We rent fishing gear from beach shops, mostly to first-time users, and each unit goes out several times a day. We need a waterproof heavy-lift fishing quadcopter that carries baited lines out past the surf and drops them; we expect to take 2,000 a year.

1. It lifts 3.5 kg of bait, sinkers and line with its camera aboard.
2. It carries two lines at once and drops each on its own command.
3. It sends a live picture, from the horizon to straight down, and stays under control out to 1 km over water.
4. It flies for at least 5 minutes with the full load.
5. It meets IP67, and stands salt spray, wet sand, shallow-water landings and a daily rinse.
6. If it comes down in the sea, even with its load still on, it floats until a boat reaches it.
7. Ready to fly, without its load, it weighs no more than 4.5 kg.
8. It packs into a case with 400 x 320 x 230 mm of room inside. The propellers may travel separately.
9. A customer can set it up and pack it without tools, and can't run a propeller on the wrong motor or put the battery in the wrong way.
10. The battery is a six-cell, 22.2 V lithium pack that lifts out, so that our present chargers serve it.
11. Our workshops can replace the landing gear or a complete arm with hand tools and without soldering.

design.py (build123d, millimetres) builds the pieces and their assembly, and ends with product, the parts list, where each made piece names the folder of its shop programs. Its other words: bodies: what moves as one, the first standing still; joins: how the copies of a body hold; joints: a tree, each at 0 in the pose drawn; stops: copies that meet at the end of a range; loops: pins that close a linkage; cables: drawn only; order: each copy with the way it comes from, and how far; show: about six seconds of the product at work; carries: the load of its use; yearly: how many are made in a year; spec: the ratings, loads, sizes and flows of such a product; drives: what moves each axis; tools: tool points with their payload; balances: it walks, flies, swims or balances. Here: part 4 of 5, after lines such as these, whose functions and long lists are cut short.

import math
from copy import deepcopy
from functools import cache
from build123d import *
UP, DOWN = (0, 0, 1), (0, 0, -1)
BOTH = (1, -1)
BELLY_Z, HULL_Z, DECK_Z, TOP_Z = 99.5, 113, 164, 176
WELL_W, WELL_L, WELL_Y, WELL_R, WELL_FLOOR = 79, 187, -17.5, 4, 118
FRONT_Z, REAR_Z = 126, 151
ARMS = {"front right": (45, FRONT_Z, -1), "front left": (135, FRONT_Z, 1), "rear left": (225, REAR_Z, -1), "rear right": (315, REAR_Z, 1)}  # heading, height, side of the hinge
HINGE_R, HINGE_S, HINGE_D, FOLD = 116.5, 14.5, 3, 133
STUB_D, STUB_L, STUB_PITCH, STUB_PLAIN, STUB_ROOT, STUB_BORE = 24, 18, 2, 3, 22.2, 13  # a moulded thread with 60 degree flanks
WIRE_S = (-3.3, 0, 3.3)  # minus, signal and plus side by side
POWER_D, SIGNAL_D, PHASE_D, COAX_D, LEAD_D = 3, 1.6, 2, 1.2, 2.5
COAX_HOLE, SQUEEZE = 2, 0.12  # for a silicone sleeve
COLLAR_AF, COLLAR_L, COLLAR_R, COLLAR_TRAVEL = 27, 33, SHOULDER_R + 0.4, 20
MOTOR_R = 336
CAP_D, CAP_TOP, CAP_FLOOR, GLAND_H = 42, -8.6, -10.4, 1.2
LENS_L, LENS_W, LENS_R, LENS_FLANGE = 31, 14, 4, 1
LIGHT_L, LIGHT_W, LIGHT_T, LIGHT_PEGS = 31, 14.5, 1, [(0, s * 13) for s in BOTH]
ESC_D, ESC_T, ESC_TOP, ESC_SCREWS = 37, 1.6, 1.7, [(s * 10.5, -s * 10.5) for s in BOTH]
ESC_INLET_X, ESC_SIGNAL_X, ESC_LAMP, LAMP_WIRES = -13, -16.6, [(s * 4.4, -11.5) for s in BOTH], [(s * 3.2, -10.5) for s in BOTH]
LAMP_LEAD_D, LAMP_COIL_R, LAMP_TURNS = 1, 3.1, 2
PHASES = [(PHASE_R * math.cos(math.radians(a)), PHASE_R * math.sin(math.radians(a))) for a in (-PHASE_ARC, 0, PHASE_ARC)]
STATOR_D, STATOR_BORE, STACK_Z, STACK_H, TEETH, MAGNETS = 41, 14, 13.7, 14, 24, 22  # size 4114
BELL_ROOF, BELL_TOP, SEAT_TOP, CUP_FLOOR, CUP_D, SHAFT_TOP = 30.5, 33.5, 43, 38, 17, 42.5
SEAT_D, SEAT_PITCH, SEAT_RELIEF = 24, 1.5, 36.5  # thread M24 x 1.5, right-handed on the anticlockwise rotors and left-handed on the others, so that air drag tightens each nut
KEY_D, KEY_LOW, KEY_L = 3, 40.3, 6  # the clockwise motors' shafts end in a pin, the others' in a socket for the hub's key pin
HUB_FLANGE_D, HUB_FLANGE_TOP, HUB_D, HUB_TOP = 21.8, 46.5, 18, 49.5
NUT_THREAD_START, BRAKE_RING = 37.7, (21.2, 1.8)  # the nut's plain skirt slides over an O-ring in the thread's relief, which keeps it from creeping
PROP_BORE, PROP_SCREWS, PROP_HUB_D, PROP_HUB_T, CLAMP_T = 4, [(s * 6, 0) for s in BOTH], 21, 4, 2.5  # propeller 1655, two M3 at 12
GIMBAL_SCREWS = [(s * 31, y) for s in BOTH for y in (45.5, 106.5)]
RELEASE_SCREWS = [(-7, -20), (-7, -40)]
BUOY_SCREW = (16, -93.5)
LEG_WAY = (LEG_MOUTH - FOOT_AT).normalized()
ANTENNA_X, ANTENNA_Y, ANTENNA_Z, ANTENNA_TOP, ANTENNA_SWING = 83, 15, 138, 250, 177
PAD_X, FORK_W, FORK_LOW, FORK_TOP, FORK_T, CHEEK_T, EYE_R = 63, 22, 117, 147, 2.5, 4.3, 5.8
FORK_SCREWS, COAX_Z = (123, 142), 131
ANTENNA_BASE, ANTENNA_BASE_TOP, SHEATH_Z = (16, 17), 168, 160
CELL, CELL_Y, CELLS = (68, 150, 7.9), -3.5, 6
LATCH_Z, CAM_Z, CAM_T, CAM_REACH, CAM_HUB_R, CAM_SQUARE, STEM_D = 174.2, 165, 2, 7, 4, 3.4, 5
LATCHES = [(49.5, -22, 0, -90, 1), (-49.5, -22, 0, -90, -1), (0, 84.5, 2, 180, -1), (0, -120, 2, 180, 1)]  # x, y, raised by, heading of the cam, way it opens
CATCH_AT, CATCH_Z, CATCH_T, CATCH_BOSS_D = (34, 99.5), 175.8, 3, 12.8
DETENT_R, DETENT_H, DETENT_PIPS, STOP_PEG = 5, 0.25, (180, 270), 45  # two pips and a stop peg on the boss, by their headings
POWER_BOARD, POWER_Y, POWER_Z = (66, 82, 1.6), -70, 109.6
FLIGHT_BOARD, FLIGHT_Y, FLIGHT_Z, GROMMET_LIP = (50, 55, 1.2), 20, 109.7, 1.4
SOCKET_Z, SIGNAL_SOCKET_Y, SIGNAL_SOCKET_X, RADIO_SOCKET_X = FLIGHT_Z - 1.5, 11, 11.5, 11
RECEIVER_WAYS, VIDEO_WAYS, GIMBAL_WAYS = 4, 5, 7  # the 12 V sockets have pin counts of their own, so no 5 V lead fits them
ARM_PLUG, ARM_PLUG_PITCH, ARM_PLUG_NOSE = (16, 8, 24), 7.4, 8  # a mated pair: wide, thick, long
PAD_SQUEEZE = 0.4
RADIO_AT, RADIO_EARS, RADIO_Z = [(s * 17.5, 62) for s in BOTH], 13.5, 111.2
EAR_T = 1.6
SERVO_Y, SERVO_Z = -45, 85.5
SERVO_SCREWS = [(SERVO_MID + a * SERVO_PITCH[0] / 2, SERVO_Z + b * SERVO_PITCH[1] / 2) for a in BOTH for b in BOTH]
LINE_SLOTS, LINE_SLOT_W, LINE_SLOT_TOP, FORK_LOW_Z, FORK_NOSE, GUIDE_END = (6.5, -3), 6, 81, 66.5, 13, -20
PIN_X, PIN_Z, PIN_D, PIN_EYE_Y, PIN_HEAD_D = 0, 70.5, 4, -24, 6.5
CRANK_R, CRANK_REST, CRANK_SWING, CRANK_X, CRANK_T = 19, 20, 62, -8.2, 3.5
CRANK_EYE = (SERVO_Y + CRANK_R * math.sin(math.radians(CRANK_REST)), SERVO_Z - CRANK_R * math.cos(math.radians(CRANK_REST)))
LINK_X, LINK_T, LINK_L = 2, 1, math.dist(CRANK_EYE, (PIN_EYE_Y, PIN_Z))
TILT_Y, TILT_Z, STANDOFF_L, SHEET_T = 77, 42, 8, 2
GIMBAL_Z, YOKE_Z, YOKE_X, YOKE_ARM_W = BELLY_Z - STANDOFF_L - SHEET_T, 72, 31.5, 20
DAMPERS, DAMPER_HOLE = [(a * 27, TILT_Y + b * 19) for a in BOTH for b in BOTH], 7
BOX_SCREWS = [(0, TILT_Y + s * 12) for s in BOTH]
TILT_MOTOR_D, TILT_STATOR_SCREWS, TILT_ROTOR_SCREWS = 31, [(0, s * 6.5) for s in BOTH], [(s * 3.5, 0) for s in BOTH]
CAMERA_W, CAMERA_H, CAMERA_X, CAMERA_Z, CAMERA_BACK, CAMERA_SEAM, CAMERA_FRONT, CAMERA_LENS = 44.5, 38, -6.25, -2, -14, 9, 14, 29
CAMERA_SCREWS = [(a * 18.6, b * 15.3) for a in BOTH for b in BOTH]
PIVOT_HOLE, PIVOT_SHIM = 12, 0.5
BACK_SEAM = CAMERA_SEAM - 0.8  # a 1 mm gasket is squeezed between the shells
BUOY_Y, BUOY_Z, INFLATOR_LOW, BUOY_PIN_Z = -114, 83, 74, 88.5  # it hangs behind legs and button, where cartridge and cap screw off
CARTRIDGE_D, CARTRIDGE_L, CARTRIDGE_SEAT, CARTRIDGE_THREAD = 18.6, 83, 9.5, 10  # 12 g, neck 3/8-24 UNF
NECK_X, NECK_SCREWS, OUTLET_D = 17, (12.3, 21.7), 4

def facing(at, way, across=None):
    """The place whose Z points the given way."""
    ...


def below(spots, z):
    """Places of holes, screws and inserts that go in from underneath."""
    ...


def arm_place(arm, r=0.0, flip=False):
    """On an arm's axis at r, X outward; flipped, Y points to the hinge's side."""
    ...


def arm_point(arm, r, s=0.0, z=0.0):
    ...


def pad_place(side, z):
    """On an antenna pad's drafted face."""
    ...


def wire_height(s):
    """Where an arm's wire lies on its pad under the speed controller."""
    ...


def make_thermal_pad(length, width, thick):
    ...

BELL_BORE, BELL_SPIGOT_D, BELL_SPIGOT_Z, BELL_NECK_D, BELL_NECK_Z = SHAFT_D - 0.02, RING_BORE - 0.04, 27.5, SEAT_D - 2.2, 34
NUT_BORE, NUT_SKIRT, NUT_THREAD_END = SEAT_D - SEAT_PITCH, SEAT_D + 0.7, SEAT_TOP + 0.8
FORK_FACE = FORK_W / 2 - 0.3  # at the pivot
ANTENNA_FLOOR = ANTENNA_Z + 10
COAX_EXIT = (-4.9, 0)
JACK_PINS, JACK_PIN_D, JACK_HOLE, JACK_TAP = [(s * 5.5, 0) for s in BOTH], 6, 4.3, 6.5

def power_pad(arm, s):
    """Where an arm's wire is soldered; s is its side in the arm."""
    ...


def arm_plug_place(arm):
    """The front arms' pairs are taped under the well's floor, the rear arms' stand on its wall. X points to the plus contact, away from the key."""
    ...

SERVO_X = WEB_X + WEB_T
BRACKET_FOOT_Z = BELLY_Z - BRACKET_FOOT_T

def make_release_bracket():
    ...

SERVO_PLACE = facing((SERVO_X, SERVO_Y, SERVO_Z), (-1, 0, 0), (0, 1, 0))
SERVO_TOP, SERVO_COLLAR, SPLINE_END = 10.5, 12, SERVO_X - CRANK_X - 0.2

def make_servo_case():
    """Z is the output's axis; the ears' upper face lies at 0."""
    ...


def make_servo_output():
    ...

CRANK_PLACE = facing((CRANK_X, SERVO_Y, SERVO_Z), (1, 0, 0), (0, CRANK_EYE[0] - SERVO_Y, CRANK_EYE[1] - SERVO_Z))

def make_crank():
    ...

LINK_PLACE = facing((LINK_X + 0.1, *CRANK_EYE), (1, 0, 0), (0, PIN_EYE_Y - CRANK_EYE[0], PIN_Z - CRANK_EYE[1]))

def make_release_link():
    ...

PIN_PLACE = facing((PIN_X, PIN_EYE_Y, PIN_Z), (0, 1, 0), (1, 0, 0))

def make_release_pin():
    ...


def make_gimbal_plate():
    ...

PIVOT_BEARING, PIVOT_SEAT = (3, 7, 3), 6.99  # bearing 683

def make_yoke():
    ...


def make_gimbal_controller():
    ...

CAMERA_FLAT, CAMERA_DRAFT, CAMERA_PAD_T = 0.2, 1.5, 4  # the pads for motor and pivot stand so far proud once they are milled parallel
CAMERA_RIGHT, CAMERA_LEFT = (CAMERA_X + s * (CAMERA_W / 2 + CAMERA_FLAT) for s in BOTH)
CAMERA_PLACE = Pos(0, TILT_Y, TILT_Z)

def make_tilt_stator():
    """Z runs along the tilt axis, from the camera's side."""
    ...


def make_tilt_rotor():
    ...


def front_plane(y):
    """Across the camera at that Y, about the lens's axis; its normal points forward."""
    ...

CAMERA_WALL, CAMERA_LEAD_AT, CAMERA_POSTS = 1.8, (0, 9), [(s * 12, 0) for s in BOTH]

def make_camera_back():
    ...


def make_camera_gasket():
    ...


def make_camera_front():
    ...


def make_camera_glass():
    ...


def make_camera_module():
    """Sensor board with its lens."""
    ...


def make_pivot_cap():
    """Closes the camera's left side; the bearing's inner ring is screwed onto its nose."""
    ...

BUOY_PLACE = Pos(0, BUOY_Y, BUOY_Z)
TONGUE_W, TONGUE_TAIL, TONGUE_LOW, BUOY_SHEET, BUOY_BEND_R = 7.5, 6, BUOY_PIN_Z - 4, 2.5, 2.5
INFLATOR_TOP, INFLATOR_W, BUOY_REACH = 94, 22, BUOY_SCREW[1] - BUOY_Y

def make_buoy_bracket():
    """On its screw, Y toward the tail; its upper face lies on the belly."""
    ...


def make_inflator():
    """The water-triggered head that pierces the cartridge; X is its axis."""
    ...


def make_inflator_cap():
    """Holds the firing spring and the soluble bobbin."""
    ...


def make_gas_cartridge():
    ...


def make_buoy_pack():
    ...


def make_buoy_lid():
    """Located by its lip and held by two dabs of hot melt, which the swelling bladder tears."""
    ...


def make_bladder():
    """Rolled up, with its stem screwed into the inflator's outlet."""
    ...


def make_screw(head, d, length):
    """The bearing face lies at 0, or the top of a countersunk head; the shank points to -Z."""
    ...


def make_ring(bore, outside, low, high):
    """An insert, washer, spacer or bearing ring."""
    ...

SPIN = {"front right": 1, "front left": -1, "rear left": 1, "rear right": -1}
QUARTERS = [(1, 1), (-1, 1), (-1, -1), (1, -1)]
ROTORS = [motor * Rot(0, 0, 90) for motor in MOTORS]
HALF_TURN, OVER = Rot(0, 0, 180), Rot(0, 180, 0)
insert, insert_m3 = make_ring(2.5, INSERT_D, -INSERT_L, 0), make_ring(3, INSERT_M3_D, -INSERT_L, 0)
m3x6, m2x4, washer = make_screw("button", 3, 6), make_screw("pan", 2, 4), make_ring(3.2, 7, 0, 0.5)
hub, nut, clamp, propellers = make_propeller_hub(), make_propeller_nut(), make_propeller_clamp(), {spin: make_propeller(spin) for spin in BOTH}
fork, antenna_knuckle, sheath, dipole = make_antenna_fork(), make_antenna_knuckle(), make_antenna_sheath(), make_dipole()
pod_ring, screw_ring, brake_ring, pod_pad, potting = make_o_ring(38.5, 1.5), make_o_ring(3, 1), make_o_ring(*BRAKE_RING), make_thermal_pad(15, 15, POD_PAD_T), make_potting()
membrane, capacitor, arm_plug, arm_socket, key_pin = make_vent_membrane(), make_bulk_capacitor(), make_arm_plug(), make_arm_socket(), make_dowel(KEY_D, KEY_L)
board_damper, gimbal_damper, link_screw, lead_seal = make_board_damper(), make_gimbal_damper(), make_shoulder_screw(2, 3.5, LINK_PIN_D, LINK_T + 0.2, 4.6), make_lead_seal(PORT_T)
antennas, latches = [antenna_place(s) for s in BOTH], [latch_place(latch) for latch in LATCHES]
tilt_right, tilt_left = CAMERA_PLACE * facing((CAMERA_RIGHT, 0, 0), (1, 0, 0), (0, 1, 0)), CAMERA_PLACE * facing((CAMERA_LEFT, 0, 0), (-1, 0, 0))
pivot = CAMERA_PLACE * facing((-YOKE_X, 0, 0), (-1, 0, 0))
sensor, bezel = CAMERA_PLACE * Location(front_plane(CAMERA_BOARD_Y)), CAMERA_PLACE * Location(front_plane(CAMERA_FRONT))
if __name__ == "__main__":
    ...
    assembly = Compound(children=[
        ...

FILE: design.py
        *[rotor * Pos(0, 0, BELL_NECK_Z + 1.6) * brake_ring for rotor in ROTORS],  # Nut brake ring
        *[rotor * hub for rotor in ROTORS],  # Propeller hub
        *[rotor * Pos(0, 0, KEY_LOW) * key_pin for rotor in ROTORS[::2]],  # Key pin
        *[rotor * nut for rotor in ROTORS[::2]],  # Anticlockwise nut
        *[rotor * nut for rotor in ROTORS[1::2]],  # Clockwise nut
        *[rotor * propellers[1] for rotor in ROTORS[::2]],  # Anticlockwise propeller
        *[rotor * propellers[-1] for rotor in ROTORS[1::2]],  # Clockwise propeller
        *[rotor * Pos(0, 0, HUB_TOP + PROP_HUB_T) * clamp for rotor in ROTORS],  # Propeller clamp
        *[rotor * Pos(x, y, HUB_TOP + PROP_HUB_T + CLAMP_T) * make_screw("countersunk", 3, 12) for rotor in ROTORS for x, y in PROP_SCREWS],  # Propeller screw
        *[pad_place(s, COAX_Z) * make_ring(COAX_D, COAX_HOLE + SQUEEZE, -5.2, -0.2) for s in BOTH],  # Coax sleeve
        *[place * fork for place in antennas],  # Antenna fork
        *[place * facing((PAD_X - ANTENNA_X + FORK_T, 0, z - ANTENNA_Z), (1, 0, 0)) * make_screw("tapping", 2.9, 9.5) for place in antennas for z in FORK_SCREWS],  # Fork screw
        *[place * facing((0, FORK_FACE, 0), (0, 1, 0)) * insert for place in antennas],  # Fork insert
        *[place * facing((0, -FORK_FACE, 0), (0, -1, 0)) * make_screw("countersunk", 2.5, 20) for place in antennas],  # Antenna pivot screw
        *[place * antenna_knuckle for place in antennas],  # Antenna knuckle
        *[place * sheath for place in antennas],  # Antenna sheath
        *[place * dipole for place in antennas],  # Dipole
        Location() * make_release_bracket(),  # Release bracket-1
        *[place * make_screw("cap", 3, 6) for place in below(RELEASE_SCREWS, BRACKET_FOOT_Z)],  # Release screw
        SERVO_PLACE * make_servo_case(),  # Servo case-1
        SERVO_PLACE * Rot(0, 0, 90 - CRANK_REST) * make_servo_output(),  # Servo output-1
        *[facing((SERVO_X + 2.5, y, z), (1, 0, 0)) * make_screw("button", 2.5, 6) for y, z in SERVO_SCREWS],  # Servo screw
        CRANK_PLACE * make_crank(),  # Crank-1
        CRANK_PLACE * Pos(0, 0, -0.5) * washer,  # Crank washer-1
        CRANK_PLACE * facing((0, 0, -0.5), DOWN) * m3x6,  # Crank screw-1
        LINK_PLACE * make_release_link(),  # Release link-1
        PIN_PLACE * make_release_pin(),  # Release pin-1
        *[facing((LINK_X, y, z), (1, 0, 0)) * link_screw for y, z in (CRANK_EYE, (PIN_EYE_Y, PIN_Z))],  # Link screw
        *[Pos(x, y, BELLY_Z) * make_ring(3.2, 6, -STANDOFF_L, 0) for x, y in GIMBAL_SCREWS],  # Gimbal spacer
        Pos(0, 0, GIMBAL_Z) * make_gimbal_plate(),  # Gimbal plate-1
        *[place * make_screw("button", 3, 14) for place in below(GIMBAL_SCREWS, GIMBAL_Z)],  # Gimbal screw
        *[Pos(x, y, GIMBAL_Z) * gimbal_damper for x, y in DAMPERS],  # Gimbal damper
        Pos(0, TILT_Y, YOKE_Z) * make_yoke(),  # Yoke-1
        Pos(0, TILT_Y, YOKE_Z + SHEET_T) * make_gimbal_controller(),  # Gimbal controller-1
        *[place * make_screw("button", 2.5, 6) for place in below(BOX_SCREWS, YOKE_Z)],  # Gimbal controller screw
        tilt_right * make_tilt_stator(),  # Tilt motor stator-1
        tilt_right * make_tilt_rotor(),  # Tilt motor rotor-1
        *[tilt_right * Pos(x, y, YOKE_X + SHEET_T - CAMERA_RIGHT) * make_screw("pan", 2, 6) for x, y in TILT_STATOR_SCREWS],  # Tilt stator screw
        *[tilt_right * place * make_screw("pan", 2, 5) for place in below(TILT_ROTOR_SCREWS, -CAMERA_WALL - CAMERA_FLAT - 0.31)],  # Tilt rotor screw
        pivot * make_ring(4.5, PIVOT_BEARING[1], 0, PIVOT_BEARING[2]),  # Pivot bearing outer ring-1
        pivot * make_ring(PIVOT_BEARING[0], 4.3, 0, PIVOT_BEARING[2]),  # Pivot bearing inner ring-1
        pivot * Pos(0, 0, PIVOT_BEARING[2]) * make_ring(3.1, 4.2, 0, PIVOT_SHIM),  # Pivot shim-1
        pivot * Pos(0, 0, PIVOT_BEARING[2] + PIVOT_SHIM) * make_screw("button", 3, 8),  # Pivot screw-1
        tilt_left * make_pivot_cap(),  # Pivot cap-1
        CAMERA_PLACE * make_camera_back(),  # Camera back-1
        CAMERA_PLACE * Location(front_plane(BACK_SEAM)) * make_camera_gasket(),  # Camera gasket-1
        CAMERA_PLACE * make_camera_front(),  # Camera front-1
        CAMERA_PLACE * Location(front_plane(CAMERA_LENS - 2.5)) * make_camera_glass(),  # Camera glass-1
        sensor * make_camera_module(),  # Camera module-1
        sensor * Pos(0, -3.5, PAD_SQUEEZE - CAMERA_PAD_T) * make_thermal_pad(18, 14, CAMERA_PAD_T),  # Camera pad-1
        *[sensor * Pos(x, y, EAR_T) * make_screw("tapping", 2.2, 4.5) for x, y in CAMERA_POSTS],  # Camera module screw
        *[bezel * Pos(x, y, -2) * make_screw("tapping", 2.2, 9.5) for x, y in CAMERA_SCREWS],  # Camera screw
        CAMERA_PLACE * Location(front_plane(CAMERA_BACK)) * Pos(*CAMERA_LEAD_AT) * lead_seal,  # Lead seal-2
        Pos(*BUOY_SCREW, BELLY_Z) * HALF_TURN * make_buoy_bracket(),  # Buoy bracket-1
        facing((*BUOY_SCREW, BELLY_Z - BUOY_SHEET), DOWN) * m3x6,  # Buoy screw-1
        BUOY_PLACE * make_inflator(),  # Inflator-1
        BUOY_PLACE * make_inflator_cap(),  # Inflator cap-1
        facing((BUOY_SCREW[0], BUOY_Y - INFLATOR_W / 2 + 3.5, BUOY_PIN_Z), (0, -1, 0)) * make_screw("button", 2.5, 8),  # Inflator screw-1
        BUOY_PLACE * make_gas_cartridge(),  # Gas cartridge-1
        Pos(0, BUOY_Y, 0) * make_buoy_pack(),  # Buoy pack-1
        *[place * make_screw("button", 2.5, 6) for place in below([(x, BUOY_Y) for x in NECK_SCREWS], INFLATOR_LOW - 2)],  # Pack screw
        Pos(0, BUOY_Y, 0) * make_bladder(),  # Bladder-1
        Pos(0, BUOY_Y, 0) * make_buoy_lid(),  # Buoy lid-1
    ])


# ---------------------------------------------------------------- Product

def some(name, count, group=1):
    """The names of a piece's copies in one group of so many."""
    return [f"{name}-{(group - 1) * count + k + 1}" for k in range(count)]


def ones(*names, k=1):
    return [f"{name}-{k}" for name in names]


def made(folder, material, finish, **more):
    return {"folder": folder, "material": material, "finish": finish, **more}


def unit(name, material, finish, grams, **more):
    return {"bought": name, "material": material, "finish": finish, "grams": grams, **more}


def standard(name, finish="stainless steel"):
    return {"bought": name, "finish": finish}


def dark_screw(name):
    """A4 stainless, blackened: it stands in sea water."""
    return {**standard(name, DARK_SCREW), "material": "stainless steel 316"}


def thread(male, d, pitch, start, end):
    return {"male": male, "d": d, "pitch": pitch, "from": list(start), "to": list(end)}


def put(copies, way, travel=30, **more):
    return {"put": [copies] if isinstance(copies, str) else copies, "from": list(way), "travel": travel, **more}


def group(name, first, *steps):
    return {"group": name, "steps": [{"put": [first] if isinstance(first, str) else first}, *steps]}


def outward(arm):
    return arm_place(arm).x_axis.direction


def across(arm):
    return arm_place(arm).y_axis.direction


def handed(name, k):
    """The copy at arm k of a piece that has two hands."""
    return f"{name}-{(k + 1) // 2}" if k % 2 else f"Mirrored {name.lower()}-{k // 2}"


def spun(name, k):
    """The copy at arm k of a piece that differs with the rotor's sense."""
    return f"{'Anticlockwise' if k % 2 else 'Clockwise'} {name}-{(k + 1) // 2}"


def foot_at(k):
    return ["Screwed foot-1", "Foot-2", "Screwed foot-2", "Foot-1"][k - 1]


def hinge_pin_at(k):
    return f"Front hinge pin-{k}" if k < 3 else f"Rear hinge pin-{k - 2}"

NUMBERED = list(enumerate(ARMS, 1))
SIDES = [(1, "right", 1), (2, "left", -1)]
LATCH_NAMES = ["right latch", "left latch", "front latch", "rear latch"]
RIGHT, LEFT, FORE, AFT = (1, 0, 0), (-1, 0, 0), (0, 1, 0), (0, -1, 0)
ORANGE, BLACK, GREY, DARK_METAL, CARBON = "#f2622a plastic", "black plastic", "#77797c plastic", "black anodised", "#26272b plastic"
DARK_SCREW, PAYLOAD_KG = "blackened steel", 3.5
MOTOR = "brushless outrunner 4114, 400 KV, 22.2 V 40 A: resin-coated wound stator"
SERVO = "waterproof servo, standard size, metal gears, 6 V 2 A, 1.3 N m"
TILT_MOTOR = "sealed brushless gimbal motor 2208 with magnetic encoder, 12 V 0.5 A"
INFLATOR = "automatic water-triggered CO2 inflator, 3/8-24"
CONNECTOR = "polarised blind-mate battery connector, 6 mm contacts, 120 A, 200 A for a minute"
ARM_CONNECTOR = "polarised two-pole power connector, 3.5 mm snap-in contacts, 60 A"
GAP_PAD = "#7aa0c8 rubber"

pieces = {
    "Hull": made("hull", "ASA", ORANGE),
    "Lower rim": made("lower_rim", "ASA", BLACK),
    "Hull gasket": made("hull_gasket", "silicone", "black rubber"),  # 30 Shore A
    "Belly gasket": made("belly_gasket", "silicone", "black rubber"),  # 30 Shore A
    "Well seal": made("well_seal", "silicone", "black rubber"),  # 30 Shore A
    "Wire seal": made("wire_seal", "silicone", "black rubber"),
    "Pod wire seal": made("pod_wire_seal", "silicone", "black rubber"),
    "Power button": made("power_button", "silicone", "black rubber"),
    "Belly plate": made("belly_plate", "aluminium A380", "black paint"),
    "Port cover": made("port_cover", "aluminium 5052-H32", DARK_METAL),
    "Socket gasket": made("socket_gasket", "silicone", "black rubber"),
    "Port gasket": made("port_gasket", "silicone", "black rubber"),
    "Power board": made("power_board", "FR4", "green plastic"),
    "Flight board": made("flight_board", "FR4", "green plastic"),
    "Speed controller": made("speed_controller", "FR4", "green plastic"),
    "Light board": made("light_board", "FR4", "white plastic"),
    "Keeper": made("keeper", "PA6-GF30", ORANGE),
    "Latch": made("latch", "PA6-GF30", ORANGE),
    "Latch cam": made("latch_cam", "stainless steel 316", "stainless steel"),
    "Battery catch": made("battery_catch", "PA6-GF30", BLACK),
    "Battery case": made("battery_case", "PC-ABS V0", BLACK),
    "Battery cover": made("battery_cover", "PC-ABS V0", ORANGE),
    "Shoulder plate": made("shoulder_plate", "PA6-GF30", BLACK),
    "Mirrored shoulder plate": made("shoulder_plate_mirrored", "PA6-GF30", BLACK),
    "Leg socket": made("leg_socket", "PA6-GF30", BLACK),
    "Mirrored leg socket": made("leg_socket_mirrored", "PA6-GF30", BLACK),
    "Foot": made("foot", "TPU", "black rubber"),
    "Screwed foot": made("screwed_foot", "TPU", "black rubber"),
    "Knuckle": made("knuckle", "PA6-GF30", BLACK),
    "Collar": made("collar", "PA6-GF30", BLACK),
    "Pod": made("pod", "aluminium A380", "black paint"),
    "Pod cap": made("pod_cap", "aluminium A380", "black paint"),
    "Lens": made("lens", "PC", "#e8e8e4 plastic"),
    "Motor base": made("motor_base", "aluminium 6061-T6", DARK_METAL),
    "Anticlockwise shaft": made("motor_shaft", "stainless steel 316", "stainless steel"),
    "Clockwise shaft": made("motor_shaft_clockwise", "stainless steel 316", "stainless steel"),
    "Anticlockwise bell": made("bell", "aluminium 6061-T6", DARK_METAL, threads=[thread(True, SEAT_D, SEAT_PITCH, (0, 0, SEAT_RELIEF), (0, 0, SEAT_TOP))]),
    "Clockwise bell": made("bell_clockwise", "aluminium 6061-T6", DARK_METAL, threads=[thread(True, SEAT_D, SEAT_PITCH, (0, 0, SEAT_RELIEF), (0, 0, SEAT_TOP))]),  # left-hand thread
    "Propeller hub": made("propeller_hub", "aluminium 6061-T6", DARK_METAL),
    "Anticlockwise nut": made("propeller_nut", "PA6-GF30", BLACK, threads=[thread(False, SEAT_D, SEAT_PITCH, (0, 0, NUT_THREAD_START), (0, 0, NUT_THREAD_END))]),
    "Clockwise nut": made("propeller_nut_clockwise", "PA6-GF30", BLACK, threads=[thread(False, SEAT_D, SEAT_PITCH, (0, 0, NUT_THREAD_START), (0, 0, NUT_THREAD_END))]),  # left-hand thread
    "Propeller clamp": made("propeller_clamp", "aluminium 5052-H32", DARK_METAL),
    "Antenna fork": made("antenna_fork", "PA6-GF30", BLACK),
    "Antenna knuckle": made("antenna_knuckle", "ASA", BLACK),
    "Antenna sheath": made("antenna_sheath", "ASA", BLACK),
    "Release bracket": made("release_bracket", "aluminium 6061-T6", "aluminium"),
    "Crank": made("crank", "aluminium 6061-T6", "aluminium"),
    "Release link": made("release_link", "nickel silver", "nickel"),
    "Release pin": made("release_pin", "stainless steel 316", "stainless steel"),
    "Gimbal plate": made("gimbal_plate", "aluminium 5052-H32", "aluminium"),
    "Yoke": made("yoke", "aluminium 5052-H32", "aluminium"),
    "Pivot cap": made("pivot_cap", "aluminium 6061-T6", "aluminium"),
    "Camera back": made("camera_back", "aluminium A380", "#77797c paint"),
    "Camera gasket": made("camera_gasket", "silicone", "grey rubber"),  # 30 Shore A
    "Camera front": made("camera_front", "ASA", GREY),
    "Buoy bracket": made("buoy_bracket", "aluminium 5052-H32", "aluminium"),
    "Buoy pack": made("buoy_pack", "ASA", "#4a4b4e plastic"),
    "Buoy lid": made("buoy_lid", "ASA", "#4a4b4e plastic"),

    "Arm tube": unit("carbon fibre tube 20 x 18, cut and drilled", "carbon fibre", CARBON, 15.5),
    "Leg": unit("carbon fibre tube 8 x 5", "carbon fibre", CARBON, 5),
    "Skid": unit("carbon fibre tube 6 x 4", "carbon fibre", CARBON, 5.4),
    "Anticlockwise propeller": unit("carbon fibre propeller 16 x 5.5, anticlockwise", "carbon fibre", CARBON, 25),
    "Clockwise propeller": unit("carbon fibre propeller 16 x 5.5, clockwise", "carbon fibre", CARBON, 25),
    "Stator": unit(MOTOR, "electrical steel", "#3a5a48 paint", 68),
    "Windings": unit(MOTOR, "copper", "copper", 34),
    "Magnet ring": unit("rotor sleeve for outrunner 4114 with 22 neodymium magnets N35SH", "steel", "black paint", 34),
    "Bearing outer ring": standard("BEARING 685"),  # stainless, with two rubber seals
    "Bearing inner ring": standard("BEARING 685"),
    "Pivot bearing outer ring": standard("BEARING 683"),
    "Pivot bearing inner ring": standard("BEARING 683"),
    "Cell": unit("lithium polymer pouch cell, 3.7 V 8.8 Ah 25 C", "lithium polymer", "aluminium", 176),
    "Cell cushion": unit("self-adhesive foam pad 60 x 140 x 6", "foam", "black rubber", 2),
    "Protection board": unit("6S lithium protection and balancing module 180 A with fuse and thermistor", "FR4", "green plastic", 24),
    "Battery plug": unit(CONNECTOR + ", female", "PA6", "#d8b020 plastic", 12),
    "Battery socket": unit(CONNECTOR + ", male, flanged, with M4 terminals", "PA6", "#d8b020 plastic", 14,
                           threads=[thread(False, 4, 0.7, (x, 0, POWER_Z + POWER_BOARD[2]), (x, 0, POWER_Z + POWER_BOARD[2] + JACK_TAP)) for x, _ in JACK_PINS]),
    "Arm plug": unit(ARM_CONNECTOR + ", male", "PA6", "#d8b020 plastic", 3.5),
    "Arm socket": unit(ARM_CONNECTOR + ", female", "PA6", "#d8b020 plastic", 3),
    "Bulk capacitor": unit("polymer capacitor 220 uF 35 V, 6.3 x 15, 3.5 A ripple", "aluminium", "aluminium", 0.8),
    "Satellite receiver": unit("GPS and GLONASS receiver with compass, 5 V 0.1 A", "FR4", "#b8a888 plastic", 20),
    "Radio receiver": unit("2.4 GHz radio module, 5 V 0.2 A", "FR4", "stainless steel", 7),
    "Video transmitter": unit("5.8 GHz video transmitter module, 12 V 0.3 A", "FR4", "stainless steel", 9),
    "Dipole": unit("printed dipole antenna with coaxial lead", "FR4", "green plastic", 2),
    "Board damper": unit("silicone damping grommet for a 4 mm hole", "silicone", "blue rubber", 0.1),
    "Thermal pad": unit("silicone thermal gap pad 15 x 15 x 2.5", "silicone", GAP_PAD, 1.2),
    "Power pad": unit("silicone thermal gap pad 28 x 16 x 5, 6 W/mK", "silicone", GAP_PAD, 6),
    "Video pad": unit("silicone thermal gap pad 18 x 18 x 2", "silicone", GAP_PAD, 1.4),
    "Camera pad": unit("silicone thermal gap pad 18 x 14 x 4", "silicone", GAP_PAD, 2.2),
    "Vent membrane": unit("self-adhesive waterproof vent 10, membrane on polyester backing", "PET", "white plastic", 0.1),
    "Servo lead seal": unit("slit rubber grommet for a 6 mm hole, 2.5 mm panel", "rubber EPDM", "black rubber", 0.2),
    "Lead seal": unit("slit rubber grommet for a 6 mm hole, 2 mm panel", "rubber EPDM", "black rubber", 0.2),
    "Lead potting": unit("epoxy potting resin", "resin", BLACK, 0.1),
    "Servo lead potting": unit("flexible polyurethane potting resin", "resin", BLACK, 0.02),
    "Sealing washer": unit("bonded sealing washer M2.5, 6 x 0.8, stainless with nitrile lip", "stainless steel 316", DARK_SCREW, 0.1),
    "Motor screw": unit("flanged button head screw ISO 7380-2 M3 x 6", "stainless steel 316", "stainless steel", 0.6, threads=[thread(True, 3, 0.5, (0, 0, 0), (0, 0, -6))]),
    "Latch screw": unit("thread-forming wafer head screw 2.2 x 8, head 6 x 0.8", "stainless steel 316", "stainless steel", 0.3, threads=[thread(True, 2.2, -1, (0, 0, 0), (0, 0, -8))]),
    "Coax sleeve": unit("silicone sleeving, bore 1.2, wall 0.45", "silicone", "black rubber", 0.01),
    "Servo case": unit(SERVO, "PA6-GF30", BLACK, 60),
    "Servo output": unit(SERVO, "brass", "brass", 1.4, threads=[thread(False, 3, 0.5, (0, 0, SPLINE_END), (0, 0, SPLINE_END - 6.5))]),
    "Link screw": unit("slotted shoulder screw 3 x 1.2, M2", "stainless steel 316", "stainless steel", 0.3, threads=[thread(True, 2, 0.4, (0, 0, 0), (0, 0, -3.5))]),
    "Catch screw": unit("slotted shoulder screw 3.5 x 2.35, M2.5", "stainless steel 316", DARK_SCREW, 0.5, threads=[thread(True, 2.5, 0.45, (0, 0, 0), (0, 0, -4))]),
    "Front hinge pin": unit("ground stainless hinge pin 3 m6 x 36, knurled for 6 at its top", "stainless steel 316", "stainless steel", 2),
    "Rear hinge pin": unit("ground stainless hinge pin 3 m6 x 24, knurled for 6 at its top", "stainless steel 316", "stainless steel", 1.3),
    "Bearing spacer": unit("brass distance tube, outside 6.8, bore 5.1, length 9.5", "brass", "brass", 1.3),
    "Pivot shim": unit("brass distance washer 3.1 x 4.2 x 0.5", "brass", "brass", 0.03),
    "Bell shim": unit("brass distance washer 5.1 x 6.8 x 1", "brass", "brass", 0.1),
    "Tube rivet": unit("nylon push rivet for a 2 mm hole", "PA6", BLACK, 0.03),
    "Gimbal spacer": unit("anodised distance tube, outside 6, bore 3.2, length 8", "aluminium", "aluminium", 0.4),
    "Gimbal damper": unit("rubber gimbal damping ball for 7 mm holes", "rubber EPDM", "black rubber", 1.4),
    "Gimbal controller": unit("potted one-axis gimbal controller with video encoder, 12 V", "PC", GREY, 28, threads=[thread(False, 2.5, 0.45, (x, y - TILT_Y, 0), (x, y - TILT_Y, 5)) for x, y in BOX_SCREWS]),
    "Tilt motor stator": unit(TILT_MOTOR, "aluminium", "aluminium", 26, threads=[thread(False, 2, 0.4, (x, y, YOKE_X - CAMERA_RIGHT), (x, y, YOKE_X - CAMERA_RIGHT - 5)) for x, y in TILT_STATOR_SCREWS]),
    "Tilt motor rotor": unit(TILT_MOTOR, "aluminium", GREY, 14, threads=[thread(False, 2, 0.4, (x, y, 0), (x, y, 3.45)) for x, y in TILT_ROTOR_SCREWS]),
    "Camera module": unit("4K camera module with 92.6 degree lens, 5 V 0.5 A", "FR4", BLACK, 22),
    "Camera glass": unit("coated glass window 18 x 1.5", "glass", "clear", 1),
    "Inflator": unit(INFLATOR, "PA6-GF30", ORANGE, 30, threads=[thread(False, 9.52, 1.058, (CARTRIDGE_SEAT - CARTRIDGE_THREAD, 0, 0), (CARTRIDGE_SEAT, 0, 0))] + [
        thread(False, d, pitch, (x, 0, INFLATOR_LOW - BUOY_Z), (x, 0, INFLATOR_LOW - BUOY_Z + 6)) for x, d, pitch in [(NECK_X, OUTLET_D, 0.7), *[(x, 2.5, 0.45) for x in NECK_SCREWS]]]),
    "Inflator cap": unit(INFLATOR, "PA6", ORANGE, 20),
    "Gas cartridge": unit("CO2 cartridge 12 g, 3/8-24", "steel", "#55575a paint", 44, threads=[thread(True, 9.52, 1.058, (CARTRIDGE_SEAT - CARTRIDGE_THREAD, 0, 0), (CARTRIDGE_SEAT, 0, 0))]),
    "Bladder": unit("welded TPU lifting bladder 6 litres, rolled, with M4 swivel stem", "fabric", "#e8c020 plastic", 30, threads=[thread(True, OUTLET_D, 0.7, (NECK_X, 0, INFLATOR_LOW), (NECK_X, 0, INFLATOR_LOW + 5))]),

    **{name: standard("INSERT M2.5x4", "brass") for name in ("Hull insert", "Rim insert", "Socket insert", "Catch insert", "Fork insert")},
    "Shoulder insert": standard("INSERT M3x4", "brass"),
    "Skid insert": standard("INSERT M3x4", "brass"),
    "Knuckle insert": standard("INSERT M2x3", "brass"),
    "Nut brake ring": standard("ORING 21.2x1.8", "black rubber"),
    "Motor screw seal": standard("ORING 3x1", "black rubber"),
    "Cap screw seal": standard("ORING 2x1", "black rubber"),
    "Catch brake ring": standard("ORING 3.5x1.5", "black rubber"),
    "Shaft clip": standard("DIN6799 3.2"),
    "Pod seal": standard("ORING 38.5x1.5", "black rubber"),
    "Key pin": standard("ISO2338 3x6"),
    "Shaft washer": standard("ISO7089 M3"),
    "Crank washer": standard("ISO7089 M3"),
    "Rim screw": dark_screw("ISO4762 M2.5x8"),
    "Release screw": dark_screw("ISO4762 M3x6"),
    "Belly screw": standard("ISO10642 M2.5x6"),
    "Socket screw": standard("ISO10642 M2.5x6"),
    "Shoulder screw": standard("ISO10642 M3x8"),
    "Port screw": dark_screw("ISO10642 M2x5"),
    "Cap screw": dark_screw("ISO10642 M2x10"),
    "Skid screw": standard("ISO10642 M3x10"),
    "Propeller screw": dark_screw("ISO10642 M3x12"),
    **{name: standard("ISO7380 M3x6") for name in ("Shaft screw", "Crank screw", "Buoy screw")},
    **{name: dark_screw("ISO7380 M2.5x6") for name in ("Servo screw", "Gimbal controller screw", "Pack screw")},
    "Inflator screw": dark_screw("ISO7380 M2.5x8"),
    "Pivot screw": standard("ISO7380 M3x8"),
    "Gimbal screw": standard("ISO7380 M3x14"),
    "Antenna pivot screw": standard("ISO10642 M2.5x20"),
    "Pod screw": standard("ISO7045 M2x4"),
    "Controller screw": standard("ISO7045 M2x4"),
    "Tilt rotor screw": standard("ISO7045 M2x5"),
    "Tilt stator screw": standard("ISO7045 M2x6"),
    "Tube screw": standard("ISO7045 M2x4"),
    **{name: standard("TAPPING 2.2x6.5") for name in ("Power board screw", "Module screw", "Keeper screw")},
    "Flight board screw": standard("TAPPING 2.2x8"),
    "Camera module screw": standard("TAPPING 2.2x4.5"),
    "Terminal screw": standard("ISO7380 M4x6"),
    "Camera screw": dark_screw("TAPPING 2.2x9.5"),
    "Fork screw": standard("TAPPING 2.9x9.5"),
}

bodies = {
    "frame": ["Hull-1"],
    "battery": ones("Battery case", "Battery cover", "Cell cushion", "Protection board", "Battery plug") + some("Cell", CELLS) + ["Vent membrane-2"],
    "catch": ["Battery catch-1"],
    **{name: ones("Latch", "Latch cam", "Latch screw", k=k) for k, name in enumerate(LATCH_NAMES, 1)},
    **{f"{side} antenna": ones("Antenna knuckle", "Antenna sheath", "Dipole", k=k) for k, side, _ in SIDES},
    "crank": ones("Servo output", "Crank", "Crank washer", "Crank screw", "Link screw"),
    "link": ["Release link-1"],
    "pin": ["Release pin-1", "Link screw-2"],
    "camera": ones("Camera back", "Camera gasket", "Camera front", "Camera glass", "Camera module", "Camera pad", "Pivot cap", "Pivot shim", "Pivot screw", "Pivot bearing inner ring", "Tilt motor rotor")
    + ["Lead seal-2"] + some("Camera screw", 4) + some("Camera module screw", 2) + some("Tilt rotor screw", 2),
}
joins = [
    *[[copy, "Hull-1", "press"] for copy in some("Hull insert", 8) + some("Shoulder insert", 8) + some("Wire seal", 4) + some("Coax sleeve", 2) + ["Catch insert-1", "Well seal-1"] + [hinge_pin_at(k) for k, _ in NUMBERED]],
    *[[copy, "Lower rim-1", "press"] for copy in some("Rim insert", 14)],
    ["Power button-1", "Belly plate-1", "snap"], ["Servo lead seal-1", "Belly plate-1", "snap"], ["Servo lead potting-1", "Servo lead seal-1", "glue"], ["Lead seal-1", "Port cover-1", "snap"],
    *[[copy, "Hull-1", "glue"] for copy in some("Arm plug", 4) + ["Vent membrane-1"]], ["Vent membrane-2", "Battery case-1", "glue"],
    *[[f"Arm socket-{k}", f"Arm plug-{k}", "press"] for k, _ in NUMBERED],
    ["Power pad-1", "Belly plate-1", "glue"], ["Video pad-1", "Belly plate-1", "glue"], ["Camera pad-1", "Camera back-1", "glue"],  # they only cling by their tack, and are squeezed
    *[[copy, "Flight board-1", "snap"] for copy in some("Board damper", 4)],
    ["Battery cover-1", "Battery case-1", "glue"], ["Battery plug-1", "Battery case-1", "glue"], ["Protection board-1", "Battery case-1", "glue"], ["Cell-1", "Battery case-1", "glue"],
    *[[f"Cell-{k + 1}", f"Cell-{k}", "glue"] for k in range(1, CELLS)], ["Cell cushion-1", f"Cell-{CELLS}", "glue"],
    *[[copy, plate, "snap"] for copy in some("Gimbal damper", 4) for plate in ("Gimbal plate-1", "Yoke-1")],
    ["Pivot bearing outer ring-1", "Yoke-1", "press"], ["Pivot cap-1", "Camera back-1", "glue"], ["Camera glass-1", "Camera front-1", "glue"], ["Lead seal-2", "Camera back-1", "snap"],
    ["Buoy lid-1", "Buoy pack-1", "glue"],
]
locked = [
    (["Catch screw-1"], "Catch insert-1"), (some("Fork screw", 4), "Hull-1"), (some("Release screw", 2) + some("Gimbal screw", 4) + ["Buoy screw-1"], "Belly plate-1"),
    (some("Servo screw", 4), "Release bracket-1"), (["Crank screw-1"], "Servo output-1"), (["Link screw-1"], "Crank-1"), (["Link screw-2"], "Release pin-1"),
    (["Pivot screw-1"], "Pivot cap-1"), (some("Tilt stator screw", 2), "Tilt motor stator-1"), (some("Tilt rotor screw", 2), "Camera back-1"), (["Inflator screw-1"], "Buoy bracket-1"),
    *[([f"Antenna pivot screw-{k}"], f"Fork insert-{k}") for k, _, _ in SIDES],
    *[(some(screw, count, k), f"{seat}-{k}") for k, _ in NUMBERED
      for screw, count, seat in (("Motor screw", 4, "Motor base"), ("Propeller screw", 2, "Propeller hub"), ("Pod screw", 3, "Pod"), ("Controller screw", 2, "Pod"), ("Cap screw", 2, "Pod"))],
    *[([f"Shaft screw-{k}"], spun("shaft", k)) for k, _ in NUMBERED],
    *[([f"Tube screw-{n}"], f"Knuckle insert-{n}") for n in range(1, 9)],
]
joins += [[screw, seat, "glue"] for screws, seat in locked for screw in screws]
joints = [
    {"name": "battery", "type": "slide", "on": "frame", "moves": "battery", "at": [0, WELL_Y, DECK_Z], "axis": list(UP), "range": [0, 60], "comes_out": True,
     "holds_by": "hand",  # once it is in, its four latches and the catch hold it
     "after": {"catch.turn": 90, **{name: 90 * latch[4] for name, latch in zip(LATCH_NAMES, LATCHES)}}},
    {"name": "catch", "type": "turn-slide", "on": "frame", "moves": "catch", "at": [*CATCH_AT, CATCH_Z], "axis": list(UP), "range": {"turn": [0, 90], "slide": [0, DETENT_H]},
     "after": {"catch.slide": DETENT_H}, "holds_by": ["Battery catch-1", "Hull-1"]},  # it rides up over the pips, against the O-ring
    *[{"name": name, "type": "hinge", "on": "battery", "moves": name, "at": [x, y, LATCH_Z + raised], "axis": list(UP), "range": sorted([0, 90 * way]), "holds_by": [f"Latch cam-{k}", f"Keeper-{k}"]}
      for k, (name, (x, y, raised, _, way)) in enumerate(zip(LATCH_NAMES, LATCHES), 1)],
    *[{"name": f"{side} antenna", "type": "hinge", "on": "frame", "moves": f"{side} antenna", "at": [s * ANTENNA_X, ANTENNA_Y, ANTENNA_Z], "axis": [0, s, 0], "range": [0, ANTENNA_SWING],
       "holds_by": [f"Antenna fork-{k}", f"Antenna knuckle-{k}"]} for k, side, s in SIDES],
    {"name": "release", "type": "hinge", "on": "frame", "moves": "crank", "at": [CRANK_X, SERVO_Y, SERVO_Z], "axis": list(LEFT), "range": [0, CRANK_SWING]},
    {"name": "release link", "type": "hinge", "on": "crank", "moves": "link", "at": [LINK_X, *CRANK_EYE], "axis": list(RIGHT)},
    {"name": "release pin", "type": "slide", "on": "frame", "moves": "pin", "at": [PIN_X, GUIDE_END, PIN_Z], "axis": list(AFT), "range": [0, 20]},
    {"name": "camera tilt", "type": "hinge", "on": "frame", "moves": "camera", "at": [0, TILT_Y, TILT_Z], "axis": list(RIGHT), "range": [-90, 0]},
]
drives = [
    {"joint": "release", "by": ["Servo case-1", "Servo output-1"], "rated": 0.45, "peak": 1.3, "speed": 350},
    {"joint": "camera tilt", "by": ["Tilt motor stator-1", "Tilt motor rotor-1"], "rated": 0.03, "peak": 0.06, "speed": 60},
]
stops = [{"joint": f"{side} antenna", "at": ANTENNA_SWING, "between": [f"Antenna knuckle-{k}", f"Antenna fork-{k}"]} for k, side, _ in SIDES]
stops += [{"joint": name, "at": at, "between": [f"Latch-{k}", "Battery cover-1"]} for k, (name, latch) in enumerate(zip(LATCH_NAMES, LATCHES), 1) for at in (0, 90 * latch[4])]
stops += [{"joint": "catch.turn", "at": at, "between": ["Battery catch-1", "Hull-1"]} for at in (0, 90)]
UNSCREWED = 360 * COLLAR_TRAVEL / STUB_PITCH

for k, arm in NUMBERED:
    heading, z, side = ARMS[arm]
    bodies[f"{arm} arm"] = (ones("Knuckle", "Arm tube", "Pod", "Pod wire seal", "Lead potting", "Thermal pad", "Speed controller", "Pod seal", "Pod cap", "Lens", "Light board", "Motor base", "Stator", "Windings", k=k)
                            + some("Bulk capacitor", 2, k) + some("Knuckle insert", 2, k) + some("Tube screw", 2, k) + some("Tube rivet", 4, k) + some("Pod screw", 3, k) + some("Controller screw", 2, k)
                            + some("Cap screw", 2, k) + some("Cap screw seal", 2, k) + some("Motor screw", 4, k) + some("Motor screw seal", 4, k) + some("Bearing outer ring", 2, k))
    bodies[f"{arm} collar"] = [f"Collar-{k}"]
    key = [f"Key pin-{(k + 1) // 2}"] * (SPIN[arm] > 0)
    bodies[f"{arm} rotor"] = ([spun(name, k) for name in ("bell", "shaft", "nut", "propeller")] + key + some("Bearing inner ring", 2, k) + some("Propeller screw", 2, k)
                              + ones("Magnet ring", "Shaft clip", "Bell shim", "Bearing spacer", "Shaft washer", "Shaft screw", "Nut brake ring", "Propeller hub", "Propeller clamp", k=k))
    joins += [[f"{a}-{k}", f"{b}-{k}", how] for a, b, how in (
        ("Arm tube", "Knuckle", "glue"), ("Arm tube", "Pod", "glue"), ("Lens", "Pod cap", "glue"), ("Light board", "Lens", "glue"),
        ("Thermal pad", "Pod", "glue"),  # it only clings by its tack, and is squeezed
        ("Stator", "Motor base", "glue"), ("Pod wire seal", "Pod", "press"), ("Lead potting", "Pod", "glue"))]
    joins += [[f"Magnet ring-{k}", spun("bell", k), "glue"], [spun("shaft", k), spun("bell", k), "press"], [f"Shaft clip-{k}", spun("shaft", k), "snap"]]
    joins += [[copy, f"Speed controller-{k}", "glue"] for copy in some("Bulk capacitor", 2, k)]  # bedded in silicone; their leads are soldered
    joins += [[copy, f"Motor base-{k}", how] for copy, how in zip(some("Bearing outer ring", 2, k), ("press", "glue"))] + [[copy, f"Knuckle-{k}", "press"] for copy in some("Knuckle insert", 2, k)]
    joins += [[copy, f"Propeller hub-{k}", "press"] for copy in key] + [[copy, handed("Shoulder plate", k), "press"] for copy in some("Socket insert", 4, k)]
    joins += [[copy, f"Arm tube-{k}", "press"] for copy in some("Tube rivet", 4, k)]  # their pins spread them
    joins += [[f"Leg-{k}", handed("Leg socket", k), "glue"], [foot_at(k), f"Leg-{k}", "overmould"], [f"Skid-{1 if k in (1, 4) else 2}", foot_at(k), "glue"]]
    first = {f"{arm} collar": UNSCREWED, f"{arm} rotor": 90}
    if z == FRONT_Z:  # a front arm folds in under the rear arm of its side, which goes first
        rear = arm.replace("front", "rear")
        first = {f"{rear} collar": UNSCREWED, f"{rear} rotor": 90, f"{rear} fold": FOLD, **first, f"{arm} rotor": 25}
    joints += [
        {"name": f"{arm} fold", "type": "hinge", "on": "frame", "moves": f"{arm} arm", "at": list(arm_point(arm, HINGE_R, HINGE_S)), "axis": [0, 0, side], "range": [0, FOLD], "after": first,
         "holds_by": [f"Knuckle-{k}", hinge_pin_at(k)]},  # open, the collar clamps the knuckle to the stub as well
        {"name": f"{arm} collar", "type": "screw", "on": f"{arm} arm", "moves": f"{arm} collar", "at": list(arm_point(arm, COLLAR_R)), "axis": list(outward(arm)), "pitch": STUB_PITCH, "range": [0, UNSCREWED], "comes_out": True},
        {"name": f"{arm} rotor", "type": "hinge", "on": f"{arm} arm", "moves": f"{arm} rotor", "at": list(arm_point(arm, MOTOR_R, 0, STACK_Z)), "axis": [0, 0, SPIN[arm]]},
    ]
    stops.append({"joint": f"{arm} fold", "at": 0, "between": [f"Knuckle-{k}", "Hull-1"]})
    drives.append({"joint": f"{arm} rotor", "by": [f"Stator-{k}", f"Magnet ring-{k}"], "rated": 0.5, "peak": 0.95, "speed": 53280})

for k, side, s in SIDES:
    joins += [[f"{a}-{k}", f"{b}-{k}", how] for a, b, how in (("Fork insert", "Antenna fork", "press"), ("Antenna sheath", "Antenna knuckle", "glue"), ("Dipole", "Antenna sheath", "glue"), ("Skid insert", "Skid", "glue"))]


def pod_steps(k, arm):
    """Motor, pod and propeller, each built aside."""
    lower, upper = ([f"Bearing {ring} ring-{2 * k - 1 + high}" for ring in ("outer", "inner")] for high in (0, 1))
    return [
        group(f"shaft {k}", spun("shaft", k), put(f"Shaft clip-{k}", -across(arm), 10)),
        group(f"rotor {k}", spun("bell", k), put(f"@shaft {k}", UP, 40), put(f"Nut brake ring-{k}", UP), put(f"Bell shim-{k}", DOWN), put(f"Magnet ring-{k}", DOWN)),
        group(f"motor {k}", f"Motor base-{k}", put(lower, DOWN), put(f"Bearing spacer-{k}", UP), put(upper, UP), put(ones("Stator", "Windings", k=k), UP), put(f"@rotor {k}", UP, 40), put(f"Shaft washer-{k}", DOWN), put(f"Shaft screw-{k}", DOWN)),
        group(f"cap {k}", f"Pod cap-{k}", put(f"Lens-{k}", UP), put(f"Light board-{k}", UP), put(f"Pod seal-{k}", UP), put(some("Cap screw seal", 2, k), UP)),
        group(f"pod {k}", f"Pod-{k}", put(f"Pod wire seal-{k}", -outward(arm)), {"put": [f"Lead potting-{k}"], "in_place": "poured"},  # round the motor's leads, which are threaded first
              put(f"@motor {k}", UP), put(some("Motor screw seal", 4, k), DOWN), put(some("Motor screw", 4, k), DOWN), put(f"Thermal pad-{k}", DOWN)),
        group(f"controller {k}", f"Speed controller-{k}", *[put(copy, DOWN) for copy in some("Bulk capacitor", 2, k)]),
        group(f"propeller {k}", f"Propeller hub-{k}", *[put(f"Key pin-{(k + 1) // 2}", DOWN)] * (SPIN[arm] > 0), put(spun("nut", k), UP), put(spun("propeller", k), UP),
              put(f"Propeller clamp-{k}", UP), put(some("Propeller screw", 2, k), UP)),
    ]


def arm_steps(k, arm):
    """Each piece is threaded onto the arm's wires in turn; the pod is shut last, once they are soldered to its controller."""
    out, left = outward(arm), across(arm)
    inserts = [put(copy, way, 10) for copy, way in zip(some("Knuckle insert", 2, k), (left, -left))]
    return [{"put": [f"Wire seal-{k}"], "path": [list(out * -7), [0, 0, -60]]}, group(f"knuckle {k}", f"Knuckle-{k}", *inserts), put(f"@knuckle {k}", out, 40), put(hinge_pin_at(k), UP, 40), put(f"Arm tube-{k}", out, 45),
            {"put": [f"Collar-{k}"], "path": [list(out * COLLAR_TRAVEL), list(out * 180)], "lead": STUB_PITCH, "at": list(arm_point(arm, COLLAR_R))},
            *[put(screw, way, 10) for screw, way in zip(some("Tube screw", 2, k) + some("Tube rivet", 4, k), (left, -left, UP, DOWN, DOWN, DOWN))], *pod_steps(k, arm), put(f"@pod {k}", out, 20),
            *[put(screw, way, 10) for screw, way in zip(some("Pod screw", 3, k), (DOWN, left, -left))],
            put(f"@controller {k}", DOWN), put(some("Controller screw", 2, k), DOWN), put(f"@cap {k}", DOWN), put(some("Cap screw", 2, k), DOWN)]


def antenna_steps(k, s):
    return [put(f"Coax sleeve-{k}", (s, 0, 0)), group(f"fork {k}", f"Antenna fork-{k}", put(f"Fork insert-{k}", (0, s, 0), 10)), put(f"@fork {k}", (s, 0, 0)), put(some("Fork screw", 2, k), (s, 0, 0)),
            group(f"antenna {k}", f"Antenna sheath-{k}", put(f"Dipole-{k}", DOWN, 80), put(f"Antenna knuckle-{k}", DOWN)), put(f"@antenna {k}", UP), put(f"Antenna pivot screw-{k}", (0, -s, 0), 22)]


def gear_steps(k, front, rear):
    steps = []
    for n in (front, rear):
        a, b = QUARTERS[n - 1]
        way = (a * LEG_WAY.X, b * LEG_WAY.Y, LEG_WAY.Z)
        steps += [group(f"shoulder plate {n}", handed("Shoulder plate", n), put(some("Socket insert", 4, n), DOWN)), put(f"@shoulder plate {n}", DOWN), put(some("Shoulder screw", 2, n), DOWN),
                  group(f"leg {n}", foot_at(n), put(f"Leg-{n}", way), put(handed("Leg socket", n), way))]  # leg and foot come out of the mould as one
    end = FORE if k == 1 else AFT
    return steps + [group(f"skid {k}", f"Skid-{k}", put(f"Skid insert-{k}", end), put(f"@leg {front}", FORE), put(f"@leg {rear}", AFT), put(f"Skid screw-{k}", end)),
                    put(f"@skid {k}", DOWN), put(some("Socket screw", 4, front) + some("Socket screw", 4, rear), DOWN, 110)]


order = [
    {"put": ["Hull-1"]}, put(some("Hull insert", 8) + some("Shoulder insert", 8), DOWN), put(ones("Catch insert", "Vent membrane"), UP), put("Well seal-1", UP), put(some("Keeper", 4), UP), put(some("Keeper screw", 8), UP),
    *[step for k, _, s in SIDES for step in antenna_steps(k, s)],
    *[step for k, arm in NUMBERED for step in arm_steps(k, arm)],
    put(ones("Satellite receiver", "Radio receiver", "Video transmitter"), DOWN, 70), put(some("Module screw", 6), DOWN, 70),
    *[step for k, arm in NUMBERED for step in (group(f"arm plug {k}", f"Arm plug-{k}", put(f"Arm socket-{k}", -arm_plug_place(arm).z_axis.direction)), put(f"@arm plug {k}", DOWN, 50))],
    put("Socket gasket-1", UP, 70), put("Battery socket-1", UP, 70), put("Power board-1", DOWN), put(some("Power board screw", 4) + some("Terminal screw", 2), DOWN),
    group("flight board", "Flight board-1", put(some("Board damper", 4), UP)), put("@flight board", DOWN), put(some("Flight board screw", 4), DOWN),
    group("rim", "Lower rim-1", put(some("Rim insert", 14), DOWN), put("Hull gasket-1", UP), put("Belly gasket-1", DOWN)), put("@rim", DOWN), put(some("Sealing washer", 8), DOWN), put(some("Rim screw", 8), DOWN),
    group("pin", "Release pin-1", put("Release link-1", RIGHT), put("Link screw-2", RIGHT)),
    group("belly", "Belly plate-1", put(ones("Power button", "Servo lead seal"), DOWN), put(ones("Power pad", "Video pad"), UP),
          put("Release bracket-1", DOWN), put(some("Release screw", 2), DOWN, 40), put("@pin", AFT, 45), put(ones("Servo case", "Servo output"), RIGHT, 70), put(some("Servo screw", 4), RIGHT, 70),
          put("Crank-1", LEFT), put("Crank washer-1", LEFT), put("Crank screw-1", LEFT), put("Link screw-1", RIGHT),
          {"put": ["Servo lead potting-1"], "in_place": "poured"}),  # once the servo's lead lies in its grommet
    put("@belly", DOWN), put(some("Belly screw", 14), DOWN),  # the servo is plugged in first, on the slack of its lead
    put("Port gasket-1", DOWN), group("port", "Port cover-1", put("Lead seal-1", DOWN)), put("@port", DOWN), put(some("Port screw", 4), DOWN),
    group("camera front", "Camera front-1", put("Camera glass-1", FORE)),
    group("camera", "Camera back-1", put("Lead seal-2", AFT), put(ones("Tilt motor stator", "Tilt motor rotor"), RIGHT), put(some("Tilt rotor screw", 2), LEFT, 50), put("Pivot cap-1", LEFT),
          put("Camera pad-1", FORE, 40), put("Camera module-1", FORE, 40), put(some("Camera module screw", 2), FORE, 40), put("Camera gasket-1", FORE), put("@camera front", FORE), put(some("Camera screw", 4), FORE)),
    group("gimbal", "Yoke-1", put("Gimbal controller-1", UP), put(some("Gimbal controller screw", 2), DOWN, 50), put("@camera", DOWN, 50), put(some("Tilt stator screw", 2), RIGHT),
          put(ones("Pivot bearing outer ring", "Pivot bearing inner ring"), LEFT), put("Pivot shim-1", LEFT), put("Pivot screw-1", LEFT), put(some("Gimbal damper", 4), UP), put("Gimbal plate-1", UP), put(some("Gimbal spacer", 4), UP)),
    put("@gimbal", DOWN), put(some("Gimbal screw", 4), DOWN, 20),
    *gear_steps(1, 1, 4), *gear_steps(2, 2, 3),
    put("Buoy bracket-1", DOWN), put("Buoy screw-1", DOWN),
    group("buoy", ones("Inflator", "Inflator cap"), put("Gas cartridge-1", LEFT), put("Buoy pack-1", DOWN), put(some("Pack screw", 2), DOWN),
          put("Bladder-1", DOWN, 40), put("Buoy lid-1", DOWN)),  # the bladder is screwed in first and rolled up afterwards
    put("@buoy", DOWN, 100), put("Inflator screw-1", AFT, 70),
    group("cover", "Battery cover-1", put(some("Latch", 4), UP), put(some("Latch cam", 4), DOWN), put(some("Latch screw", 4), DOWN)),
    group("battery", "Battery case-1", put(["Battery plug-1", "Vent membrane-2"], UP, 60), *[put(cell, UP, 60) for cell in some("Cell", CELLS)], put("Protection board-1", UP, 60), put("Cell cushion-1", UP), put("@cover", UP)),
    put("@battery", UP, 70),  # it goes in with its latches open, and they are then turned shut
    put("Battery catch-1", UP), put("Catch brake ring-1", UP), put("Catch screw-1", UP),
    *[put(f"@propeller {k}", UP) for k, _ in NUMBERED],
]

# Rails:
#   22.2 V, 66 A hovering with full load, 160 A with all four motors at their peak: 6 cells (220 A) -> protection module with fuse (180 A) -> plug and socket (200 A for a minute)
#     -> power board, whose switch, and behind it the shunts, feed everything else; the power button opens that switch, and so cuts all drives
#   22.2 V, 40 A peak each: power board -> pigtail -> arm plug (60 A) -> 14 AWG pair through the arm -> speed controller with 440 uF -> three phase leads -> motor; two leads -> light board
#   6 V, 2 A: power board -> lead through the belly -> release servo
#   5 V, 1 A: power board -> link -> diode -> flight board (inertial sensor, barometer) -> satellite receiver and radio receiver
#   12 V, 1 A: power board -> link -> flight board -> video transmitter, and through the port -> gimbal controller -> tilt motor, its encoder and the camera
#   5 V from the USB socket behind the port -> diode -> flight board and its two receivers alone, for set-up and logs
#   signals: flight board -> a screened lead through each arm -> speed controller; each radio module -> coax -> its antenna

RED_WIRE, BLACK_WIRE, GREY_WIRE = "red rubber", "black rubber", "grey rubber"


def cable(d, finish, *route):
    """The route's corners, rounded to three diameters and a little; a list of two vectors is a point with its own direction. A body's name stands before what it carries."""
    corners, body = [], "frame"
    for item in route:
        if isinstance(item, str):
            body = item
        else:
            corners.append((body, *item) if isinstance(item, list) else (body, Vector(item), None))
    ways = [(b[1] - a[1]).normalized() for a, b in zip(corners, corners[1:])]
    through = [(*corners[0][:2], ways[0])]
    for (body, at, own), into, out in zip(corners[1:], ways, ways[1:]):
        back = 0 if own else 3.1 * d * math.tan(math.radians(into.get_angle(out) / 2))
        through += [(body, at - into * back, into), (body, at + out * back, out)] if back > 0.05 else [(body, at, own or out)]
    through.append((*corners[-1][:2], ways[-1]))
    return {"d": d, "finish": finish, "through": [[body, [round(v, 2) for v in at], [round(v, 3) for v in way]] for body, at, way in through]}


def coil(point, count):
    """Points and directions of a curve, at each whole number of its parameter."""
    return [[point(k), (point(k + 0.01) - point(k - 0.01)).normalized()] for k in range(count + 1)]


def pin_row(ways):
    """Places of a plug's contacts, at a pitch of 1."""
    return [k - (ways - 1) / 2 for k in range(ways)]


def through_arm(arm, s, end):
    """From the wire seal through shoulder, knuckle and tube to the speed controller. Coiled in the tube, clear of its rivets, lies the length that the fold draws out."""
    way, (start, stop, turns, radius) = arm_place(arm).x_axis.direction, (173, 312, 3, 7.2) if s else (196, 290, 4, 4.1)

    def point(quarter):
        share = quarter / (4 * turns)
        ease = math.sin(math.pi / 2 * min(1, 4 * share, 4 * (1 - share))) ** 2
        angle = 2 * math.pi * (turns * share - 0.2 * math.sin(2 * math.pi * share))
        far = s + math.copysign(radius - abs(s), s) * ease
        return arm_point(arm, start + (stop - start) * share, far * math.cos(angle), far * math.sin(angle) + wire_height(s) * max(0, 6 * share - 5))

    return [arm_point(arm, 96, s), f"{arm} arm", arm_point(arm, 124, s), [point(0), way], *coil(point, 4 * turns)[1:-1], [point(4 * turns), way], arm_point(arm, MOTOR_R + end, s, wire_height(s))]


def pigtail(side):
    """Three turns of coax between the fork's cheeks, which close up as the antenna swings down."""
    r = 4.5
    return coil(lambda k: Vector(side * (71 + r * math.sin(k * math.pi / 2)), ANTENNA_Y + 0.36 * k, COAX_Z + r - r * math.cos(k * math.pi / 2)), 13)

def lamp_lead(arm, start, end):
    """From the speed controller to the light board. Its coiled length lets the cap lie open beside the pod while the lead is soldered."""
    top, low = Vector(*start, ESC_TOP - ESC_T - LAMP_LEAD_D / 2), Vector(*end, CAP_TOP + LENS_FLANGE + LIGHT_T + LAMP_LEAD_D / 2)

    def point(quarter):
        angle = quarter * math.pi / 2
        turn = Vector(-math.copysign(1, top.X) * math.sin(angle), math.cos(angle) - 1) * LAMP_COIL_R
        return (arm_place(arm, MOTOR_R) * Pos(top + (low - top) * quarter / (4 * LAMP_TURNS) + turn)).position

    return coil(point, 4 * LAMP_TURNS)


cables = []
for arm, (heading, z, side) in ARMS.items():
    sx = math.copysign(1, outward(arm).X)
    plug = arm_plug_place(arm)
    along = plug.z_axis.direction
    for s in WIRE_S[::2]:
        pad, colour = Vector(*power_pad(arm, s), POWER_Z - POWER_D / 2), RED_WIRE if s * side > 0 else BLACK_WIRE
        inlet = plug.position + plug.x_axis.direction * math.copysign(ARM_PLUG_PITCH / 2, s * side)
        outlet = inlet + along * ARM_PLUG[2]
        if z == FRONT_Z:
            turn = arm_point(arm, 70, s)
            pigtail_way, inside = [pad + (0, 10.5 - s / 2, 0), inlet - along * (6.5 + s / 2)], [outlet + along * (5.5 - s / 3), (turn.X, turn.Y - 13, outlet.Z), turn]
        else:
            pigtail_way, inside = [(inlet.X, inlet.Y, pad.Z)], [(outlet.X, outlet.Y, z), arm_point(arm, 76, s)]
        cables += [cable(POWER_D, colour, pad, *pigtail_way, inlet), cable(POWER_D, colour, outlet, *inside, *through_arm(arm, s, ESC_INLET_X))]
    if z == FRONT_Z:
        turn = arm_point(arm, 70)
        inside = [(sx * FLIGHT_BOARD[0] / 2, FLIGHT_Y + SIGNAL_SOCKET_Y, SOCKET_Z), (turn.X, FLIGHT_Y + SIGNAL_SOCKET_Y, SOCKET_Z), (turn.X, 38, 116), turn]
    else:
        turn = arm_point(arm, 72)
        inside = [(sx * SIGNAL_SOCKET_X, FLIGHT_Y - FLIGHT_BOARD[1] / 2, SOCKET_Z), (sx * SIGNAL_SOCKET_X, -14, SOCKET_Z), (sx * 45.5, -14, SOCKET_Z), (sx * 45.5, -14, 122),
                  (turn.X, -30, 122), (turn.X, turn.Y + 9, 122), (turn.X, turn.Y + 9, z - 14), turn]
    cables.append(cable(SIGNAL_D, GREY_WIRE, *inside, *through_arm(arm, 0, ESC_SIGNAL_X)))
    in_pod = lambda x, y, z: (arm_place(arm, MOTOR_R) * Pos(x, y, z)).position
    cables += [cable(PHASE_D, BLACK_WIRE, f"{arm} arm", in_pod(x, y, ESC_TOP), in_pod(x, y, STACK_Z - 1.5)) for x, y in PHASES]
    cables += [cable(LAMP_LEAD_D, colour, f"{arm} arm", *lamp_lead(arm, start, end)) for start, end, colour in zip(ESC_LAMP, LAMP_WIRES, (RED_WIRE, BLACK_WIRE))]

for (_, side, s), (x, y) in zip(SIDES, RADIO_AT):
    can_z, exit_x = RADIO_Z - EAR_T - 1.8, ANTENNA_X + COAX_EXIT[0]
    in_antenna = [(s * x, ANTENNA_Y, z) for x, z in ((exit_x, 152), (ANTENNA_X, 158), (ANTENNA_X, SHEATH_Z + 4))]
    cables.append(cable(COAX_D, BLACK_WIRE, (x + s * 10, y - 6, can_z), (s * 43.5, y - 6, can_z), (s * 43.5, y - 6, COAX_Z), (s * 43.5, ANTENNA_Y, COAX_Z),
                        *pigtail(s), f"{side} antenna", [Vector(s * exit_x, ANTENNA_Y, ANTENNA_FLOOR - 2.5), Vector(UP)], *in_antenna))
    ways = VIDEO_WAYS if s > 0 else RECEIVER_WAYS
    for pin, colour in zip(pin_row(ways), (RED_WIRE, *[GREY_WIRE] * (ways - 2), BLACK_WIRE)):
        cables.append(cable(0.9, colour, (s * RADIO_SOCKET_X + pin, FLIGHT_Y + FLIGHT_BOARD[1] / 2, SOCKET_Z), (s * RADIO_SOCKET_X + pin, y - 9.5, SOCKET_Z)))

cell_end, box_rear, box_z = CELL_Y - CELL[1] / 2, TILT_Y - 23, YOKE_Z + SHEET_T + 6
camera_lead = Vector(CAMERA_X, TILT_Y + CAMERA_BACK, TILT_Z + CAMERA_Z + CAMERA_LEAD_AT[1])
